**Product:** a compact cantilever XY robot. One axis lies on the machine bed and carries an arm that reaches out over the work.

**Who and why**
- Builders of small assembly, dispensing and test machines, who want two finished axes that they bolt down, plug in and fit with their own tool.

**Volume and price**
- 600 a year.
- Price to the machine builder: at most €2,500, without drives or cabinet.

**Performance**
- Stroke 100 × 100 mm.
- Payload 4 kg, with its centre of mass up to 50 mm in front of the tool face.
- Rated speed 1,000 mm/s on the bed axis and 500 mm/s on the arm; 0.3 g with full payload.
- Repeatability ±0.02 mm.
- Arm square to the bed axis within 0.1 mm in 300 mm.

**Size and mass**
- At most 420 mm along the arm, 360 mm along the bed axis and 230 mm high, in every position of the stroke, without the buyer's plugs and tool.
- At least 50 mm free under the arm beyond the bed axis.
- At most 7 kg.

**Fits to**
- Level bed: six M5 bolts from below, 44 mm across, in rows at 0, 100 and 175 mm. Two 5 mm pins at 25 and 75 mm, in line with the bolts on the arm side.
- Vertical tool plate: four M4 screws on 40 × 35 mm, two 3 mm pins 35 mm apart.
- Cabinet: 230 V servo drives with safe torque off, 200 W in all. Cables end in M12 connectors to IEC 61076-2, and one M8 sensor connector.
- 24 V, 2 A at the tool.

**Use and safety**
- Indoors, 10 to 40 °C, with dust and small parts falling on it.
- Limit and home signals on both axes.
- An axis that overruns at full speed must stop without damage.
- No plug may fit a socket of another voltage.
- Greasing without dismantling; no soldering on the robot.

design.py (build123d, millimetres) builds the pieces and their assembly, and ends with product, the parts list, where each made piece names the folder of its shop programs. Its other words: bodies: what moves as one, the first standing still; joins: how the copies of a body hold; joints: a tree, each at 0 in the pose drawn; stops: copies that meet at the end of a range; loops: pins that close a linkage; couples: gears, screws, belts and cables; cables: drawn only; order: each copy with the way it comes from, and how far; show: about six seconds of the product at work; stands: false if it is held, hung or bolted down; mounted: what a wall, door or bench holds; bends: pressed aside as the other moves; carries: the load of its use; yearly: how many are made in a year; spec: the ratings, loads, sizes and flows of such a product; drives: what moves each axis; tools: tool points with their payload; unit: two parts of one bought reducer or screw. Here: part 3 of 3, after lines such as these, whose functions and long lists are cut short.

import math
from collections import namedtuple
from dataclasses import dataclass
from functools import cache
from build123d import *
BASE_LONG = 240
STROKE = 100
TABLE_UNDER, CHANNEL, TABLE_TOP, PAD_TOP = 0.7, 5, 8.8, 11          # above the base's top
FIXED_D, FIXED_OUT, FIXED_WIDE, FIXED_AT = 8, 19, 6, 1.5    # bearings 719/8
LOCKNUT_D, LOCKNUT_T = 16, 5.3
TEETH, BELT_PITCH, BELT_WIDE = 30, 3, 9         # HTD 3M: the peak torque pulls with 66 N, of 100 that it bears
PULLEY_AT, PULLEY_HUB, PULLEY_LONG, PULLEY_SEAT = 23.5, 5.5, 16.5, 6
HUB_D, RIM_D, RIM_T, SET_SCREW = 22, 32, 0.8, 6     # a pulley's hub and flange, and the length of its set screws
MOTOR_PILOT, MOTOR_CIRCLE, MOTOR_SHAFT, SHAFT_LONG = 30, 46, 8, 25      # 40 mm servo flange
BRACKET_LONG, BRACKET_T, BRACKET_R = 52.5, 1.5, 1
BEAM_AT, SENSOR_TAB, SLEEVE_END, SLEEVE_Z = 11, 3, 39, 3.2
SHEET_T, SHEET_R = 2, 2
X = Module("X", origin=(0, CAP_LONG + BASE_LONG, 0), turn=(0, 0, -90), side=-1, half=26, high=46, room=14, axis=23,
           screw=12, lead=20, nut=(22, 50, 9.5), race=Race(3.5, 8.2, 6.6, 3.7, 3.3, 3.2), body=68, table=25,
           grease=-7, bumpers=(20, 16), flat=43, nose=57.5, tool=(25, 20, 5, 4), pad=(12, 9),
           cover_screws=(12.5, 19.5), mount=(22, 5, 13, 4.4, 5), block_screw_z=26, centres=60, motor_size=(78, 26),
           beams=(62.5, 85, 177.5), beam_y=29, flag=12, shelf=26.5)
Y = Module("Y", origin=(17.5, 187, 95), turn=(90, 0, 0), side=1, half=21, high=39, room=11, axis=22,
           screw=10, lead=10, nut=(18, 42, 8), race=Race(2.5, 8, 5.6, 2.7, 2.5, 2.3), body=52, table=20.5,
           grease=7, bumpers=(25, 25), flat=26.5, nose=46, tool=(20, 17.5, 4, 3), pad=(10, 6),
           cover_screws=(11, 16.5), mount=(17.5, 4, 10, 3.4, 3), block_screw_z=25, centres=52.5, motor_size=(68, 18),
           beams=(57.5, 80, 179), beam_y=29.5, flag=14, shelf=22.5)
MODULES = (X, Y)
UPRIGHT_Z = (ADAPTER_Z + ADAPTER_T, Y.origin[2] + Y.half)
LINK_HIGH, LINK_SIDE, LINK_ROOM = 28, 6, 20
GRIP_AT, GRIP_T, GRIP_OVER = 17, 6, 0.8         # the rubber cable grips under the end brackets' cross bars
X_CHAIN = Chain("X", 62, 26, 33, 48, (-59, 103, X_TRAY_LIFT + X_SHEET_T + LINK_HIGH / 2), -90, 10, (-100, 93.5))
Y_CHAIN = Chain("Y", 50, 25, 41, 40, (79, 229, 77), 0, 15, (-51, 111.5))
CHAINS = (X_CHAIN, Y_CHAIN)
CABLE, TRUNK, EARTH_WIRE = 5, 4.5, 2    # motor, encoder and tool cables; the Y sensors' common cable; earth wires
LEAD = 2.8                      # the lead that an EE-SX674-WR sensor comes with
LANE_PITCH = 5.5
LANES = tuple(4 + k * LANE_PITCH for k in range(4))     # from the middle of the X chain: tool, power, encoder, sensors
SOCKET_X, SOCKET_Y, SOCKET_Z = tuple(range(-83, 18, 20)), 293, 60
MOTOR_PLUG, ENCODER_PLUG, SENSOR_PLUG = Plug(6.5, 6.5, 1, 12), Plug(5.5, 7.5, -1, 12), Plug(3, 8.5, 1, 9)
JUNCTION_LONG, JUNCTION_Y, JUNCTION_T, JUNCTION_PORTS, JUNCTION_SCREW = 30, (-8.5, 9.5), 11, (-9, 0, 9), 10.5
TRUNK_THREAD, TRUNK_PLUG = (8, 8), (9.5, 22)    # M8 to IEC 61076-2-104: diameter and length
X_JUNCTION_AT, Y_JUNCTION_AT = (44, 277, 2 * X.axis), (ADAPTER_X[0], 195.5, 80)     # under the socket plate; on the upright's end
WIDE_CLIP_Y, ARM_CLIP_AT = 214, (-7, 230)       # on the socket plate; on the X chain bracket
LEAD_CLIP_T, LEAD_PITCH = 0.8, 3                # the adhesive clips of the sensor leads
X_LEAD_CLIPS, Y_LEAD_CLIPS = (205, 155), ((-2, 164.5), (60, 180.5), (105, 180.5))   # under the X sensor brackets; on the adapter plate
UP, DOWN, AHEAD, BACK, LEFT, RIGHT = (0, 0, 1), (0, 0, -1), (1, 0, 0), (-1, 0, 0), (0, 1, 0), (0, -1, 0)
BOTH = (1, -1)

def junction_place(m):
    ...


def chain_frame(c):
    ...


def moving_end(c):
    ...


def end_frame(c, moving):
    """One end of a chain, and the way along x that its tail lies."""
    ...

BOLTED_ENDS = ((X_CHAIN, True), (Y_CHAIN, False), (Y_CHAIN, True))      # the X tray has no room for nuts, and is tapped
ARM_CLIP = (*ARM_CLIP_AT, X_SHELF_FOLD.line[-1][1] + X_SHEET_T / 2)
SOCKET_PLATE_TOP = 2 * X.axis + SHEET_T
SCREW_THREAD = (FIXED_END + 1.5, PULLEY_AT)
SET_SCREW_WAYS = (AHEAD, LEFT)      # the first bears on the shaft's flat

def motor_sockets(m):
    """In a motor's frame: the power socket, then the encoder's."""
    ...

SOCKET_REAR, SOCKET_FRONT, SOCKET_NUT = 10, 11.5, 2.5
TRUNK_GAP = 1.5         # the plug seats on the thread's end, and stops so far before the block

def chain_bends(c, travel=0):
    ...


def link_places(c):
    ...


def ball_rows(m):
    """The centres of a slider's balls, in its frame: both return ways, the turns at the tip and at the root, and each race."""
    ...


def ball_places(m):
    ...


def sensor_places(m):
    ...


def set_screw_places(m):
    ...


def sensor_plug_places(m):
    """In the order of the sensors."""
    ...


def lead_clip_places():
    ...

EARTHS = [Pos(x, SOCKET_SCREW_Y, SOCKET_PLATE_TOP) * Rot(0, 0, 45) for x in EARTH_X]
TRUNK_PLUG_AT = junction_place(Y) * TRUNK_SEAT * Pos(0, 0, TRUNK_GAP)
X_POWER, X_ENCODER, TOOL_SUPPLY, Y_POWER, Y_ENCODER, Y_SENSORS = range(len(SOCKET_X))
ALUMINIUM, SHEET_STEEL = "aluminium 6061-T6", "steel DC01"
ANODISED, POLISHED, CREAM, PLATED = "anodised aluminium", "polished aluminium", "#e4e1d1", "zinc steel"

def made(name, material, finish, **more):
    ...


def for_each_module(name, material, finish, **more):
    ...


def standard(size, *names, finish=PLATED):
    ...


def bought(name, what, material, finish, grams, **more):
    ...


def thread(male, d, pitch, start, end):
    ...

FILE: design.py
def drive_parts(m, screw_grams, nut_grams, ball_grams, case_grams):
    unit = f"rolled ball screw {m.screw} x {m.lead}, C7, with flanged nut and machined ends"
    motor = f"AC servo motor 100 W 230 V, 0.32 N m, 3000 rpm, {m.motor_size[0]} long, with 17 bit encoder and sockets"
    return (bought(f"{m.name} ball screw", unit, "steel", "steel", screw_grams,
                   threads=[thread(True, FIXED_D, 0.75, (0, 0, SCREW_THREAD[0]), (0, 0, SCREW_THREAD[1]))])
            | bought(f"{m.name} ball nut", unit, "steel", "steel", nut_grams)
            | bought(f"{m.name} belt", f"toothed belt HTD {2 * m.centres + TEETH * BELT_PITCH:.0f}-3M-{BELT_WIDE}", "rubber", "black rubber", 4.5)
            | bought(f"{m.name} guide ball", f"hardened steel ball {m.race.ball}, ISO 3290 G10, sorted in steps of 0.002", "bearing steel 100Cr6", "steel", ball_grams)
            | bought(f"{m.name} motor case", motor, "aluminium", "#262626 paint", case_grams)
            | bought(f"{m.name} motor rotor", motor, "steel", "steel", 110))


def chain_parts(c, link_grams, end_grams):
    size = f"{LINK_ROOM} x {c.wide - 2 * LINK_SIDE}"
    return (bought(f"{c.name} chain link", f"link of closed energy chain {size}, pitch {c.pitch}", "PA6-GF30", "#343434 plastic", link_grams)
            | bought(f"{c.name} chain fixed end", f"end bracket with pins for energy chain {size}", "PA6-GF30", "#c4c6ce plastic", end_grams)
            | bought(f"{c.name} chain moving end", f"end bracket with bores for energy chain {size}", "PA6-GF30", "#c4c6ce plastic", end_grams))


def panel_socket(name, what):
    return bought(name, f"M12 rear-mounting panel socket, {what}", "brass", "nickel", 7, threads=[thread(True, 12, 1, (0, 0, -SHEET_T), (0, 0, SOCKET_FRONT))])


FIXED_BEARING = "angular contact ball bearing 719/8, 8 x 19 x 6, paired back to back"
TRUSS = dict(what="low wafer head socket screw M3x8", material="stainless steel 304", finish="stainless steel", grams=0.7,
             threads=[thread(True, 3, 0.5, (0, 0, 0), (0, 0, -8))])
PULLEY_THREADS = [thread(False, 3, 0.5, *[(r * x, r * y, PULLEY_HUB / 2) for r in (2.5, HUB_D / 2)]) for x, y, _ in SET_SCREW_WAYS]

# Every screw but the earth screws has a dry locking patch on its thread.
pieces = (

    for_each_module("base", "aluminium 6063-T6", ANODISED, set=True) | for_each_module("rail", "bearing steel 100Cr6", "steel")
    | for_each_module("end block", ALUMINIUM, ANODISED) | for_each_module("end cap", ALUMINIUM, f"{CREAM} paint")
    | made("X root bumper", "TPU", "black rubber") | made("X tip bumper", "TPU", "black rubber") | made("Y bumper", "TPU", "black rubber")
    | for_each_module("sealing strip", "stainless spring steel 301", "stainless steel", flexible=True)
    | for_each_module("strip clamp", "stainless steel 304", "stainless steel")
    | for_each_module("slider", "case-hardening steel 16MnCr5", "steel")
    | for_each_module("ball return", "acetal (POM)", "black plastic") | for_each_module("return plate", "acetal (POM)", "black plastic")
    | made("Strip guide", "acetal (POM)", "white plastic")
    | for_each_module("carriage cover", "acetal (POM)", f"{CREAM} plastic") | for_each_module("flag", SHEET_STEEL, PLATED)
    | for_each_module("bearing housing", ALUMINIUM, POLISHED) | for_each_module("belt plate", ALUMINIUM, POLISHED)
    | made("Bearing retainer", "steel C45", "blackened steel") | made("Bearing spacer", "steel C45", "blackened steel")
    | for_each_module("belt cover", "ABS", f"{CREAM} plastic")
    | for_each_module("limit bracket", SHEET_STEEL, PLATED) | for_each_module("home bracket", SHEET_STEEL, PLATED)
    | made("Adapter plate", ALUMINIUM, ANODISED) | made("Upright", ALUMINIUM, ANODISED)
    | for_each_module("chain tray", SHEET_STEEL, PLATED) | for_each_module("chain bracket", SHEET_STEEL, PLATED)
    | made("Socket plate", SHEET_STEEL, PLATED) | for_each_module("cable grip", "rubber NBR", "black rubber")

    | drive_parts(X, 210, 104, 0.18, 400) | drive_parts(Y, 150, 60, 0.06, 360)
    | bought("Screw pulley", f"toothed pulley {TEETH}-3M-{BELT_WIDE}, one flange, bore {PULLEY_SEAT}", "aluminium", "aluminium", 22, threads=PULLEY_THREADS)
    | bought("Motor pulley", f"toothed pulley {TEETH}-3M-{BELT_WIDE}, one flange, stepped bore {MOTOR_SHAFT}", "aluminium", "aluminium", 21, threads=PULLEY_THREADS)
    | bought("Fixed bearing inner ring", FIXED_BEARING, "bearing steel 100Cr6", "steel", 2.5)
    | bought("Fixed bearing outer ring", FIXED_BEARING, "bearing steel 100Cr6", "steel", 5)
    | standard("BEARING 686", "Tail bearing inner ring", "Tail bearing outer ring", finish="steel")
    | bought("Circlip", "circlip DIN 471 6", "spring steel", "blackened steel", 0.1, flexible=True)
    | bought("Magnet strip", "rubber magnet strip 2 x 1", "rubber", "black rubber", 1.7) | bought("Riser plug", "sealing plug 4 x 2.3", "steel", "steel", 0.2)
    | bought("Locknut", "self-locking bearing nut M8x0.75, 16 x 5.3", "steel", "steel", 5, threads=[thread(False, FIXED_D, 0.75, (0, 0, 0), (0, 0, LOCKNUT_T))])
    | bought("Grease nipple", "flush grease nipple M3", "brass", "nickel", 0.4, threads=[thread(True, 3, 0.5, (0, 0, 0), (0, 0, -3.5))])
    | bought("Sensor", "slot photo sensor EE-SX674-WR, 24 V, with its lead", "PBT-GF30", "#1c1c1c plastic", 4)
    | chain_parts(X_CHAIN, 17, 26) | chain_parts(Y_CHAIN, 14, 22)
    | bought("Tie mount", "screw-down cable tie mount", "PA6", f"{CREAM} plastic", 1)
    | panel_socket("Power socket", "S-coded, 3 pins and earth, 630 V 12 A") | panel_socket("Encoder socket", "A-coded, 8 pins, 30 V 2 A")
    | panel_socket("Tool supply socket", "T-coded, 4 pins, 63 V 12 A") | panel_socket("Sensor socket", "A-coded, 5 pins, 60 V 4 A")
    | bought("Motor plug", f"servo motor power plug {MOTOR_PLUG.wide} x {MOTOR_PLUG.high}, keyed and latching, 3 poles and earth, 250 V 5 A", "PBT-GF30 V0", "black plastic", 2)
    | bought("Encoder plug", f"servo encoder plug {ENCODER_PLUG.wide} x {ENCODER_PLUG.high}, keyed and latching, 8 poles, 30 V 1 A", "PBT-GF30", "black plastic", 2)
    | bought("Sensor plug", f"sensor plug {SENSOR_PLUG.wide} x {SENSOR_PLUG.high}, keyed and latching, 4 poles, 32 V 3 A", "PBT-GF30", "black plastic", 0.8)
    | bought("Junction block", "passive sensor junction block, 3 ports and M8 connector, 30 V 2 A", "PBT-GF30", "black plastic", 10,
             threads=[thread(True, TRUNK_THREAD[0], 1, *[(0, JUNCTION_Y[1] + y, JUNCTION_T / 2) for y in (0, TRUNK_THREAD[1])])])
    | bought("Trunk plug", "M8 cable plug, B-coded, 5 poles, 30 V 3 A", "PA6", "black plastic", 4,
             threads=[thread(False, TRUNK_THREAD[0], 1, (0, 0, 0), (0, 0, TRUNK_THREAD[1] - TRUNK_GAP))])
    | bought("Wide cable clip", "screw-down cable clip 4 x 5", "PA6", "black plastic", 0.8) | bought("Cable clip", "screw-down cable clip 2 x 5", "PA6", "black plastic", 0.6)
    | bought("Lead clip", f"self-adhesive wire clip 3 x {LEAD}", "PA6", "black plastic", 0.2)
    | bought("Tool socket", "M8 cable socket, 4 pins, 30 V 4 A", "PA6", "black plastic", 2)
    | bought("Socket nut", "panel nut M12x1", "brass", "nickel", 1.2, threads=[thread(False, 12, 1, (0, 0, 0), (0, 0, SOCKET_NUT))])
    | bought("Earth lug", "toothed ring terminal M4", "copper", "tin", 0.8)
    | bought("Slot nut", "square nut DIN 562 M3", "steel", PLATED, 0.3, threads=[thread(False, 3, 0.5, (0, 0, 0), (0, 0, 1.8))])
    | bought("Block screw", **TRUSS) | bought("Clamp screw", **TRUSS)
    | standard("ISO4762 M1.6x4", "Flag screw") | standard("ISO4762 M3x6", "Guide screw") | standard("ISO4762 M3x16", "Junction screw")
    | standard("ISO4762 M2x8", "Nut screw", "Retainer screw") | standard("ISO4762 M2x10", "Return screw")
    | standard("ISO4762 M3x5", "Bracket screw") | standard("ISO4762 M3x8", "Sensor screw", finish="blackened steel") | standard("ISO4032 M3", "Sensor nut")
    | standard("ISO4762 M3x12", "Plate screw") | standard("ISO4762 M3x14", "Cap screw", "Housing screw") | standard("ISO4762 M3x20", "Belt cover screw")
    | standard("ISO4762 M4x12", "Motor screw", "Upright screw", finish="blackened steel") | standard("ISO4762 M4x20", "Module screw")
    | standard("ISO7380 M3x6", "X chain foot screw", "Clip screw") | standard("ISO7380 M3x8", "X tray screw", "Socket plate screw")
    | standard("ISO7380 M3x10", "Y chain screw", "Tie mount screw") | standard("ISO7380 M3x12", "X chain screw")
    | standard("ISO10511 M3", "Chain nut", "Tie mount nut")
    | standard("ISO7380 M4x8", "Upright tray screw", "Earth screw")
    | standard("ISO10642 M3x6", "Cover screw") | standard("ISO4017 M5x16", "Adapter bolt")
    | standard(f"ISO4026 M3x{SET_SCREW}", "Set screw", finish="blackened steel")
    | standard("ISO2338 2.5x8", "End dowel", finish="steel") | standard("ISO2338 3x10", "Module dowel", finish="steel")
    | standard("ISO2338 4x10", "Adapter dowel", "Upright dowel", finish="steel"))


def copies(name, first, last=None):
    return [f"{name}-{k}" for k in range(first, (last or first) + 1)]


def share(m, name, count=1):
    """A module's copies of a piece that both modules have count of."""
    return copies(name, MODULES.index(m) * count + 1, (MODULES.index(m) + 1) * count)


def own(m, name, count=1):
    """The copies of a piece that only this module has."""
    return copies(f"{m.name} {name}", 1, count)


def listed(m, owned, shared):
    return [c for name, count in owned.items() for c in own(m, name, count)] + [c for name, count in shared.items() for c in share(m, name, count)]


def bumper_copies(m):
    return ["X root bumper-1", "X tip bumper-1"] if m is X else copies("Y bumper", 1, 2)


def motor_copies(m):
    return own(m, "motor case") + own(m, "motor rotor")


def motor_plugs(m):
    return share(m, "Motor plug") + share(m, "Encoder plug")


def fixed_copies(m):
    return listed(m, {"base": 1, "rail": 2, "end block": 2, "end cap": 1, "sealing strip": 1, "strip clamp": 2, "bearing housing": 1, "belt plate": 1,
                      "motor case": 1, "belt": 1, "belt cover": 1, "limit bracket": 2, "home bracket": 1, "chain fixed end": 1, "cable grip": 1},
                  {"Magnet strip": 2, "End dowel": 4, "Block screw": 4, "Cap screw": 4, "Clamp screw": 4, "Housing screw": 4,
                   "Fixed bearing outer ring": 2, "Bearing retainer": 1, "Retainer screw": 4, "Tail bearing outer ring": 1, "Plate screw": 4,
                   "Motor screw": 2, "Belt cover screw": 4, "Bracket screw": 6, "Slot nut": 6, "Sensor": 3, "Sensor screw": 6,
                   "Sensor nut": 6, "Motor plug": 1, "Encoder plug": 1, "Junction block": 1, "Junction screw": 2, "Sensor plug": 3}) + bumper_copies(m)


def end_fasteners(c, moving):
    """Two screws, then their nuts."""
    k, first = 2 * BOLTED_ENDS.index((c, moving)), 3 if (c, moving) == BOLTED_ENDS[-1] else 1
    return copies(f"{c.name} chain screw", first, first + 1) + copies("Chain nut", k + 1, k + 2)


def carriage_copies(m):
    return (listed(m, {"slider": 1, "guide ball": len(ball_places(m)), "return plate": 2, "ball return": 2, "ball nut": 1, "carriage cover": 1, "flag": 1,
                       "chain bracket": 1, "chain moving end": 1},
                   {"Return screw": 4, "Riser plug": 1, "Strip guide": 2, "Guide screw": 2, "Nut screw": 4, "Grease nipple": 1, "Cover screw": 4, "Flag screw": 4})
            + copies(f"{m.name} cable grip", 2) + end_fasteners(CHAINS[MODULES.index(m)], True))


def turning_bodies(m):
    set_screws = share(m, "Set screw", 4)
    return {f"{m.name} screw": listed(m, {"ball screw": 1}, {"Fixed bearing inner ring": 2, "Bearing spacer": 1, "Locknut": 1, "Tail bearing inner ring": 1,
                                                             "Circlip": 1, "Screw pulley": 1}) + set_screws[:2],
            f"{m.name} rotor": listed(m, {"motor rotor": 1}, {"Motor pulley": 1}) + set_screws[2:]}


def link_copies(c):
    return own(c, "chain link", c.links)


def link_bodies(c):
    return [f"{c.name} link {k + 1}" for k in range(c.links)]


LEAD_CLIPS = copies("Lead clip", 1, len(lead_clip_places()))
CARRIER = {"X": "base", "Y": "X carriage"}      # the body that each module and its chain stand on
bodies = {
    "base": fixed_copies(X),
    "X carriage": carriage_copies(X) + fixed_copies(Y) + ["Adapter plate-1", "Upright-1", "Y chain tray-1"] + copies("Adapter bolt", 1, 4)
    + copies("Adapter dowel", 1, 2) + copies("Upright screw", 1, 5) + copies("Upright dowel", 1, 2) + copies("Module screw", 1, 4)
    + copies("Module dowel", 1, 2) + copies("Upright tray screw", 1, 4) + end_fasteners(Y_CHAIN, False)
    + ["Trunk plug-1", "Cable clip-1", "Clip screw-2"] + LEAD_CLIPS[2:],
    # The Y chain bracket does not touch the carriage: the user's tool plate, which is left out, ties the two together
    "Y carriage": carriage_copies(Y) + ["Tie mount-1", "Tie mount screw-1", "Tie mount nut-1", "Tool socket-1"],
    **turning_bodies(X), **turning_bodies(Y),
    **{body: [copy] for c in CHAINS for body, copy in zip(link_bodies(c), link_copies(c))}}


def xyz(v):
    return [round(k, 4) + 0 for k in v]


def way(frame, direction):
    return xyz((frame * Pos(direction)).position - frame.position)


def module_joints(m):
    on, along = CARRIER[m.name], way(m.place, AHEAD)
    return [{"name": m.name, "type": "slide", "on": on, "moves": f"{m.name} carriage", "at": xyz((m.carriage * Pos(0, 0, m.race.z)).position),
             "axis": along, "range": [m.back, m.ahead]},
            {"name": f"{m.name} screw", "type": "hinge", "on": on, "moves": f"{m.name} screw", "at": xyz((m.drive * Pos(0, 0, FIXED_D)).position), "axis": along},
            {"name": f"{m.name} rotor", "type": "hinge", "on": on, "moves": f"{m.name} rotor", "at": xyz(m.motor.position), "axis": along}]


def chain_joints(c):
    """A link bends back by a degree, but for the first, which lies on the tray."""
    names = [CARRIER[c.name], *link_bodies(c)]
    return [{"name": f"{c.name} pin {k + 1}", "type": "hinge", "on": names[k], "moves": names[k + 1], "at": xyz(at.position), "axis": way(at, RIGHT),
             "range": [round(-bend - (k > 0), 2) + 0, round(c.bend - bend, 2)], "limp": True}
            for k, (at, bend) in enumerate(zip(link_places(c), chain_bends(c)))]


def module_joins(m):
    base_copy = own(m, "base")[0]
    return ([[c, base_copy, "press"] for c in own(m, "rail", 2) + share(m, "End dowel", 4)] + [[c, base_copy, "glue"] for c in share(m, "Magnet strip", 2)]
            + [[base_copy, c, "stake"] for c in own(m, "rail", 2)]
            + [[a, b, "snap"] for a, b in zip(bumper_copies(m), own(m, "end block", 2))]
            + [[a, b, "press"] for a, b in zip(own(m, "cable grip", 2), own(m, "chain fixed end") + own(m, "chain moving end"))]
            + [[c, *own(m, "motor case"), "snap"] for c in motor_plugs(m)] + [[c, *share(m, "Junction block"), "snap"] for c in share(m, "Sensor plug", 3)]
            + [[*share(m, "Circlip"), *own(m, "ball screw"), "snap"], [*share(m, "Riser plug"), *own(m, "slider"), "glue"]])


def put(what, direction, travel=20):
    return {"put": what, "from": list(direction), "travel": travel}


def one_by_one(what, direction, travel):
    return [put([c], direction, travel) for c in what]


def group(name, steps, direction, travel):
    return [{"group": name, "steps": steps}, put([f"@{name}"], direction, travel)]


def carriage_steps(m):
    """The balls are of the grade that the gauged base and slider call for; they stick in grease until the slider is in its rails."""
    ahead, back, down, left, right = (way(m.place, d) for d in (AHEAD, BACK, DOWN, LEFT, RIGHT))
    balls = iter(own(m, "guide ball", len(ball_places(m))))
    returning, *turning, left_row, right_row = ([next(balls) for _ in row] for row in ball_rows(m))
    steps = [{"put": own(m, "slider")}, put(share(m, "Riser plug"), down), *one_by_one(returning, ahead, m.body + 5)]
    for k, outward in enumerate((ahead, back)):
        steps += [put([own(m, "return plate", 2)[k]], outward), *one_by_one(turning[k], outward, 10), put([own(m, "ball return", 2)[k]], outward),
                  put(share(m, "Return screw", 4)[2 * k:2 * k + 2], outward),
                  put([share(m, "Strip guide", 2)[k]], outward), put([share(m, "Guide screw", 2)[k]], outward)]
    return steps + [*one_by_one(left_row, left, 10), *one_by_one(right_row, right, 10), put(own(m, "ball screw") + own(m, "ball nut"), ahead, BASE_LONG),
                    put(share(m, "Grease nipple"), way(m.place, (0, m.side, 0))), put(share(m, "Flag screw", 4)[2:], way(m.place, (0, m.side, 0)))]


def stop_steps(m, k):
    """The end block with its bumper, at the root (0) or the tip (1)."""
    outward, screws = 2 * k - 1, share(m, "Block screw", 4)
    steps = [{"put": [own(m, "end block", 2)[k]]}, put([bumper_copies(m)[k]], way(m.place, (-outward, 0, 0)))]
    return [*group(f"{m.name} {('root', 'tip')[k]} stop", steps, way(m.place, (outward, 0, 0)), 80),
            put([screws[k]], way(m.place, LEFT)), put([screws[k + 2]], way(m.place, RIGHT))]


def belt_steps(m):
    """The plate hangs loosely on two screws while the belt goes on; it is drawn out with a spring gauge, and then all four are tightened."""
    ahead, back, screws = way(m.place, AHEAD), way(m.place, BACK), share(m, "Plate screw", 4)
    near, far = (screws[::2], screws[1::2])[::m.side]
    set_screws = [put([c], way(at, UP), 10) for c, at in zip(share(m, "Set screw", 4), set_screw_places(m))]
    return [put(own(m, "belt plate"), back, 35), put(near, back), put(motor_copies(m), ahead, 30), put(share(m, "Motor screw", 2), ahead),
            put(share(m, "Screw pulley"), back), *set_screws[:2], put(own(m, "belt"), back), put(share(m, "Motor pulley"), back), *set_screws[2:],
            put(far, back), put(own(m, "belt cover"), back, 30), put(share(m, "Belt cover screw", 4), back, 25)]


def module_steps(m):
    ahead, back, up, down, out = (way(m.place, d) for d in (AHEAD, BACK, UP, DOWN, (0, -m.side, 0)))
    dowels, limits = share(m, "End dowel", 4), own(m, "limit bracket", 2)
    # The rails are laid in from above, and a wedge bar presses them home over their whole length. The lips are rolled, and the races ground in the base.
    rails = [{"put": [c], "path": [way(m.place, (0, -s * (m.race.thick + 4), 0)), way(m.place, (0, 0, m.high))]} for c, s in zip(own(m, "rail", 2), BOTH)]
    steps = [{"put": own(m, "base")}, *rails, put(share(m, "Magnet strip", 2), up),
             put(dowels[:2], back), put(dowels[2:], ahead), put(share(m, "Slot nut", 6), ahead, BASE_LONG),
             *group(f"{m.name} slider", carriage_steps(m), back, BASE_LONG + 15), *stop_steps(m, 0),
             put(own(m, "bearing housing"), back, 45), put(share(m, "Housing screw", 4), back),
             *[put([a, b], back, 45) for a, b in zip(share(m, "Fixed bearing inner ring", 2), share(m, "Fixed bearing outer ring", 2))],
             put(share(m, "Bearing retainer"), back, 30), put(share(m, "Retainer screw", 4), back),
             put(share(m, "Bearing spacer"), back, 30), put(share(m, "Locknut"), back, 30),
             # The screw has now centred its nut, and a long driver reaches the flange through the open tip.
             put(share(m, "Nut screw", 4), ahead), *stop_steps(m, 1),
             put(share(m, "Tail bearing inner ring") + share(m, "Tail bearing outer ring"), ahead), put(share(m, "Circlip"), ahead),
             put(own(m, "end cap"), ahead), put(share(m, "Cap screw", 4), ahead)]
    for k, bracket in enumerate((limits[0], *own(m, "home bracket"), limits[1])):
        clip = [put([LEAD_CLIPS[k]], down)] if m is X and k < len(X_LEAD_CLIPS) else []
        steps += group(f"{m.name} sensor {k + 1}", [{"put": [bracket]}, put([share(m, "Sensor", 3)[k]], up), put(share(m, "Sensor screw", 6)[2 * k:2 * k + 2], up),
                                                    put(share(m, "Sensor nut", 6)[2 * k:2 * k + 2], down), *clip], out, 25)
    steps += [put(share(m, "Bracket screw", 6), out), put(own(m, "flag"), up), put(share(m, "Flag screw", 4)[:2], out),
              put(own(m, "sealing strip"), up), put(own(m, "carriage cover"), up), put(share(m, "Cover screw", 4), up),
              # The cover's ribs have drawn in the length that the arch needs; only now is the strip pulled flat, with 10 N, and clamped.
              put(own(m, "strip clamp", 2), up), put(share(m, "Clamp screw", 4), up)]
    return steps + belt_steps(m)


def lay_chain(c):
    # Each link's cheeks spring over the pins of the one before
    return [{"put": [copy], "in_place": "opened"} for copy in link_copies(c) + own(c, "chain moving end")]


def grip_end(c, moving):
    frame, s = end_frame(c, moving)
    return put([own(c, "cable grip", 2)[moving]], way(frame, (s, 0, 0)), 25)


def bolt_end(c, moving):
    return [put(end_fasteners(c, moving)[:2], UP), put(end_fasteners(c, moving)[2:], DOWN, 8)]


def junction_steps(m):
    out = way(junction_place(m), UP)
    return [put(share(m, "Junction block"), out), put(share(m, "Junction screw", 2), out)]


def plug_in(m):
    return [put(motor_plugs(m), way(m.motor, UP), 10), put(share(m, "Sensor plug", 3), way(junction_place(m), RIGHT), 10)]


SOCKETS = copies("Power socket", 1, 2) + copies("Encoder socket", 1, 2) + ["Tool supply socket-1", "Sensor socket-1"]
# Each panel socket comes with its lead and its plug. The plugs pass through the X chain, and are plugged in last.
order = [
    *module_steps(X),
    put(["X chain tray-1"], BACK), put(copies("X tray screw", 1, 2), BACK),
    *group("socket panel", [{"put": ["Socket plate-1"]}, *junction_steps(X), put(SOCKETS, RIGHT), put(copies("Socket nut", 1, len(SOCKETS)), LEFT)], UP, 20),
    put(copies("Socket plate screw", 1, 2), UP), put(copies("Earth lug", 1, 2), UP), put(copies("Earth screw", 1, 2), UP),
    put(["Wide cable clip-1"], UP), put(["Clip screw-1"], UP), put(copies("Adapter dowel", 1, 2), UP),
    *group("angle bracket", [{"put": ["Adapter plate-1"]}, put(copies("Upright dowel", 1, 2), UP), put(["Upright-1"], UP),
                             put(copies("Upright screw", 1, 5), DOWN), put(copies("Module dowel", 1, 2), RIGHT), put(LEAD_CLIPS[2:], UP)], UP, 20),
    # The upright's face is set square to X's travel, within 0.05 in 300, with a granite square and a dial; then the bolts are tightened to 6 N m.
    put(copies("Adapter bolt", 1, 4), UP),
    *group("Y module", module_steps(Y), RIGHT, 60), put(copies("Module screw", 1, 4), LEFT, 25), *junction_steps(Y),
    put(["X chain bracket-1", "Y chain tray-1"], LEFT), put(copies("Upright tray screw", 1, 4), LEFT, 15),
    put(["X chain fixed end-1"], UP), grip_end(X_CHAIN, False), put(copies("X chain foot screw", 1, 2), UP),
    *lay_chain(X_CHAIN), grip_end(X_CHAIN, True), *bolt_end(X_CHAIN, True), put(["Cable clip-1"], UP), put(["Clip screw-2"], UP),
    put(["Y chain fixed end-1"], UP), grip_end(Y_CHAIN, False), *bolt_end(Y_CHAIN, False), *lay_chain(Y_CHAIN), put(["Y chain bracket-1"], RIGHT, 70),
    *group("tool outlet", [{"put": ["Tool socket-1"]}, {"put": ["Y cable grip-2"], "in_place": "opened"}], BACK, 25), *bolt_end(Y_CHAIN, True),
    put(["Tie mount-1"], UP), put(["Tie mount screw-1"], UP), put(["Tie mount nut-1"], DOWN, 8),
    *plug_in(X), *plug_in(Y), put(["Trunk plug-1"], LEFT, 10)]


def run(body, d, *corners):
    """A cable's points along straight legs, with each corner rounded to 3.4 diameters."""
    c = [Vector(p) for p in corners]
    ways = [(b - a).normalized() for a, b in zip(c, c[1:])]
    points = [(c[0], ways[0])]
    for corner, a, b in zip(c[1:], ways, ways[1:]):
        half, r = math.radians(a.get_angle(b)) / 2, 3.4 * d
        points += [(corner - a * (r * math.tan(half)), a), (corner + (b - a).normalized() * (r / math.cos(half) - r), (a + b).normalized()),
                   (corner + b * (r * math.tan(half)), b)]
    points += [(c[-1], ways[-1])]
    return [[body, xyz(p), xyz(w)] for k, (p, w) in enumerate(points) if k == 0 or (p - points[k - 1][0]).length > 0.5]


def through_chain(c, lane):
    """From the fixed end to the moving end, lane to the left of the middle."""
    return [[body, xyz((at * Pos(c.pitch / 2, lane, 0)).position), way(at, AHEAD)] for body, at in zip(link_bodies(c), link_places(c))]


def cable(d, *runs, finish="black rubber"):
    return {"d": d, "finish": finish, "through": [point for part in runs for point in part]}


PLUG_Y = SOCKET_Y - SOCKET_REAR
X_CHAIN_IN, X_CHAIN_OUT = chain_frame(X_CHAIN).position, moving_end(X_CHAIN).position
Y_CHAIN_IN, Y_CHAIN_OUT = chain_frame(Y_CHAIN).position, moving_end(Y_CHAIN).position


def from_socket(k, drop=0):
    return [(SOCKET_X[k], y, SOCKET_Z - drop) for y in (PLUG_Y, PLUG_Y - (6 if drop else 11))]


def behind(place, long):
    """Where the cable leaves a plug."""
    return xyz((place * Pos(0, 0, long)).position)


def motor_lead(m, k):
    return behind(m.motor * motor_sockets(m)[k], MOTOR_PLUG.long)


def lane_x(k):
    return X_CHAIN_IN.X + LANES[k]


def to_arm(d, k, *corners):
    """From its socket through the wide clip, down before the X motor, along lane k of the X chain, and on along the corners on the X carriage."""
    x, clip_z = lane_x(k), SOCKET_PLATE_TOP + CABLE / 2
    return (run("base", d, *from_socket(TOOL_SUPPLY + k), (x, 252 - 3 * k, SOCKET_Z), (x, WIDE_CLIP_Y + 11, clip_z), (x, 178, clip_z),
                (x, 160, X_CHAIN_IN.Z), (x, X_CHAIN_IN.Y + 12, X_CHAIN_IN.Z))
            + through_chain(X_CHAIN, LANES[k]) + run("X carriage", d, (x, X_CHAIN_OUT.Y + 12, X_CHAIN_OUT.Z), *corners))


def u_turn(k):
    """The first corner behind the X chain's moving end; the lanes turn one inside the other."""
    return lane_x(k), 264 - k * LANE_PITCH, X_CHAIN_OUT.Z


def y_motor_cable(k):
    """Power (0) or encoder (1): back through the clip on the X chain bracket, and up behind the belt cover."""
    end, turn, x, z = motor_lead(Y, k), u_turn(k + 1), ARM_CLIP[0] + (0.5 - k) * LANE_PITCH, ARM_CLIP[2] + CABLE / 2
    return cable(CABLE, to_arm(CABLE, k + 1, turn, (x, turn[1], z), (x, 211, z), (x, *end[1:]), end))


def sensor_lead(m, k, *corners):
    """From its plug to its sensor."""
    return cable(LEAD, run(CARRIER[m.name], LEAD, behind(sensor_plug_places(m)[k], SENSOR_PLUG.long), *corners,
                           (sensor_places(m)[k] * Pos(SLEEVE_END, 0, SLEEVE_Z)).position))


X_LEAD_Z, X_CLIP_Z = X.shelf + SLEEVE_Z, X.shelf - BRACKET_T - LEAD_CLIP_T - LEAD / 2
Y_LEAD_Y, Y_LEAD_Z, Y_CLIP_Z = Y.origin[1] - Y.shelf - SLEEVE_Z, Y.origin[2] - Y.beam_y, UPRIGHT_Z[0] + LEAD_CLIP_T + LEAD / 2


def x_port(k):
    """The first corner of an X sensor's lead."""
    return X_JUNCTION_AT[0] + JUNCTION_PORTS[k], 253, X_JUNCTION_AT[2] - JUNCTION_T / 2


def under_brackets(x, start_y):
    """Through both clips, and under the sensors' nuts between them; outside the ledge and its bolts."""
    return [(x, start_y, X_CLIP_Z), (x, 197, X_CLIP_Z), (x, 187, X_CLIP_Z - 3), (x, 169, X_CLIP_Z - 3), (x, 162, X_CLIP_Z)]


def onto_adapter(k, bend_y, foot_x, end_x):
    """From a port of the Y junction block down to the first clip on the adapter plate, and through it."""
    y, z = Y_LEAD_CLIPS[0][1] + (k - 1) * LEAD_PITCH, Y_JUNCTION_AT[2] - JUNCTION_PORTS[k]
    return [(TRUNK_END[0], bend_y, z), (foot_x, y, Y_CLIP_Z), (end_x, y, Y_CLIP_Z)]


def along_arm(y, start_x, turn_x, end_x):
    """Through the clips under the Y base, and forward between two sensor brackets."""
    return [(start_x, y, Y_CLIP_Z), (turn_x, y, Y_CLIP_Z), (turn_x, Y_LEAD_Y, Y_CLIP_Z), (end_x, Y_LEAD_Y, Y_LEAD_Z)]


def earth_wire(k, lug):
    return cable(EARTH_WIRE, run("base", EARTH_WIRE, *from_socket(k, 3.6), *[(lug * Pos(0, y, 1.7)).position for y in (18, 12)]), finish="green plastic")


TRUNK_END, ARM_LANE = behind(TRUNK_PLUG_AT, TRUNK_PLUG[1]), Y_LEAD_CLIPS[1][1]
cables = [
    cable(CABLE, run("base", CABLE, from_socket(X_POWER)[0], (-85, 262, SOCKET_Z), (-85, 228, motor_lead(X, 0)[2]), motor_lead(X, 0))),
    cable(CABLE, run("base", CABLE, *from_socket(X_ENCODER), (-85, 246, 58), (-85, 228, motor_lead(X, 1)[2]), motor_lead(X, 1))),
    cable(CABLE, to_arm(CABLE, 0, u_turn(0), (12, u_turn(0)[1], 104), (20, Y_CHAIN_IN.Y, Y_CHAIN_IN.Z), (Y_CHAIN_IN.X - 12, Y_CHAIN_IN.Y, Y_CHAIN_IN.Z)),
          through_chain(Y_CHAIN, 0), run("Y carriage", CABLE, *[(Y_CHAIN_OUT.X - x, Y_CHAIN_OUT.Y, Y_CHAIN_OUT.Z) for x in (6, GRIP_AT - 2)])),
    y_motor_cable(0), y_motor_cable(1),
    cable(TRUNK, to_arm(TRUNK, 3, u_turn(3), (TRUNK_END[0], u_turn(3)[1], TRUNK_END[2]), TRUNK_END)),
    sensor_lead(X, 0, x_port(0), (X.beam_y, 234, X_LEAD_Z)),
    sensor_lead(X, 1, x_port(1), *under_brackets(X.beam_y, 234), (X.beam_y, 146, X_CLIP_Z), (X.beam_y, 133, 10.5), (X.beam_y, 119, 10.5), (X.beam_y, 119, X_LEAD_Z)),
    sensor_lead(X, 2, x_port(2), *under_brackets(X.beam_y + LEAD_PITCH, 232), (X.beam_y + LEAD_PITCH, 120.5, X_CLIP_Z), (31, 114.5, X_LEAD_Z),
                (X.beam_y, 103, X_LEAD_Z)),
    sensor_lead(Y, 0, *onto_adapter(0, 169, -31, 27), (38, Y_LEAD_Y, Y_LEAD_Z)),
    sensor_lead(Y, 1, *onto_adapter(1, 172.5, -31, 12), *along_arm(ARM_LANE, 30, 145, 129)),
    sensor_lead(Y, 2, *onto_adapter(2, 167.5, -14, 10.5), *along_arm(ARM_LANE + LEAD_PITCH, 28.5, 149, 165)),
    earth_wire(X_POWER, EARTHS[0]), earth_wire(Y_POWER, EARTHS[1])]


def chain_pose(c, travel):
    """The links' angles at that travel; the last pin and the one deepest in the loop close the chain by themselves."""
    at_home, now = chain_bends(c), chain_bends(c, travel)
    deepest = max(range(c.links), key=lambda k: min(at_home[k], chain_bends(c, STROKE)[k]))
    return {f"{c.name} pin {k + 1}": round(now[k] - at_home[k], 2) for k in range(c.links - 1) if k != deepest}


def glide(start, end, seconds, steps=8):
    poses = [[a + (b - a) * (1 - math.cos(math.pi * k / steps)) / 2 for a, b in zip(start, end)] for k in range(1, steps + 1)]
    return [{"move": {"X": round(x, 2), "Y": round(y, 2), **chain_pose(X_CHAIN, x), **chain_pose(Y_CHAIN, y)}, "seconds": seconds / steps, "steady": True}
            for x, y in poses]


def thrust(m, torque):
    return round(0.9 * 2 * math.pi * torque / (m.lead / 1000))


WORK_AREA = [(0, 0), (0, STROKE), (STROKE, STROKE), (STROKE, 0), (0, 0)]

product = {
    "name": "Cantilever XY ball screw robot",
    "yearly": 600,
    "pieces": pieces,
    "bodies": bodies,
    "joins": module_joins(X) + module_joins(Y) + [[c, "X slider-1", "press"] for c in copies("Adapter dowel", 1, 2)]
    + [[c, "Adapter plate-1", "press"] for c in copies("Upright dowel", 1, 2)] + [[c, "Upright-1", "press"] for c in copies("Module dowel", 1, 2)]
    + [[c, under, "glue"] for c, under in zip(LEAD_CLIPS, ["X limit bracket-1", "X home bracket-1"] + ["Adapter plate-1"] * len(Y_LEAD_CLIPS))]
    + [["Tool socket-1", "Y cable grip-2", "press"]],
    "joints": module_joints(X) + module_joints(Y) + chain_joints(X_CHAIN) + chain_joints(Y_CHAIN),
    "stops": [stop for m in MODULES for stop in ({"joint": m.name, "at": m.back, "between": own(m, "slider") + bumper_copies(m)[:1]},
                                                 {"joint": m.name, "at": m.ahead, "between": own(m, "ball nut") + bumper_copies(m)[1:]})],
    "loops": [{"between": [link_bodies(c)[-1], f"{c.name} carriage"], "at": xyz(moving_end(c).position), "axis": way(moving_end(c), LEFT)} for c in CHAINS],
    "couples": [couple for m in MODULES for couple in (
        {"follows": f"{m.name} screw", "drive": m.name, "ratio": -360 / m.lead, "between": own(m, "ball screw") + own(m, "ball nut"), "unit": True},
        {"follows": f"{m.name} rotor", "drive": f"{m.name} screw", "between": share(m, "Motor pulley") + share(m, "Screw pulley"), "belt": own(m, "belt")[0]})],
    "bends": [[*own(m, "sealing strip"), c] for m in MODULES for c in share(m, "Strip guide", 2) + own(m, "slider") + own(m, "carriage cover")],
    # At 0.3 g with the full payload X asks 37 N and Y 34 N. From a limit sensor X has 5.5 to its bumper, in which the drive stops it from 570 mm/s,
    # more than 0.3 g reaches within the stroke; Y has 4, and needs 2 from full speed. A bumper can then give 7.5, and takes a coast at full speed.
    "drives": [{"joint": m.name, "by": motor_copies(m), "rated": thrust(m, 0.32), "peak": thrust(m, 0.95),
                "speed": 3000 / 60 * m.lead, "brake": False} for m in MODULES],
    "tools": [{"on": "Y slider-1", "at": xyz((Y.deck * Pos(0, 0, PAD_TOP)).position), "payload_kg": 4}],
    # Supplies, all from the cabinet, which is left out with its breakers and fuses. Its two-channel stop button and the guard door of the cell
    #   230 V three-phase from each servo drive, 0.9 A rated, 2.7 A peak, 4 x 0.5 mm2 with earth: power socket 1 to the X motor's plug, 2 to Y's.
    #   5 V, 0.2 A and serial data from each drive: encoder socket 1 to the X encoder's plug, 2 to Y's. The axes are level and have no brakes.
    #   24 V, 0.1 A and three inputs of the controller for each module, on five cores: straight to the X junction block's connector, and from the
    #   sensor socket through the X chain and the trunk plug to Y's. Each limit and home sensor has its own plug there.
    #   24 V, 2 A from the controller: the tool supply socket through both chains to the tool socket.
    #   Earth: each power socket to an earth screw of its own, so that either plug alone earths the panel and the X module; and each motor's
    #   earth core to its case, and so to its bare belt plate and module.
    "cables": cables,
    "order": order,
    "show": [frame for a, b in zip(WORK_AREA, WORK_AREA[1:]) for frame in glide(a, b, 1.5)],
    "carries": [{"on": ["Y slider-1"], "newtons": 40}],
    "stands": False,
    "mounted": ["X base-1"],
    "spec": {"grams": 5500, "volts": 230, "watts": 200, "mates": [["Junction block-1", "M8x1"]]},
}
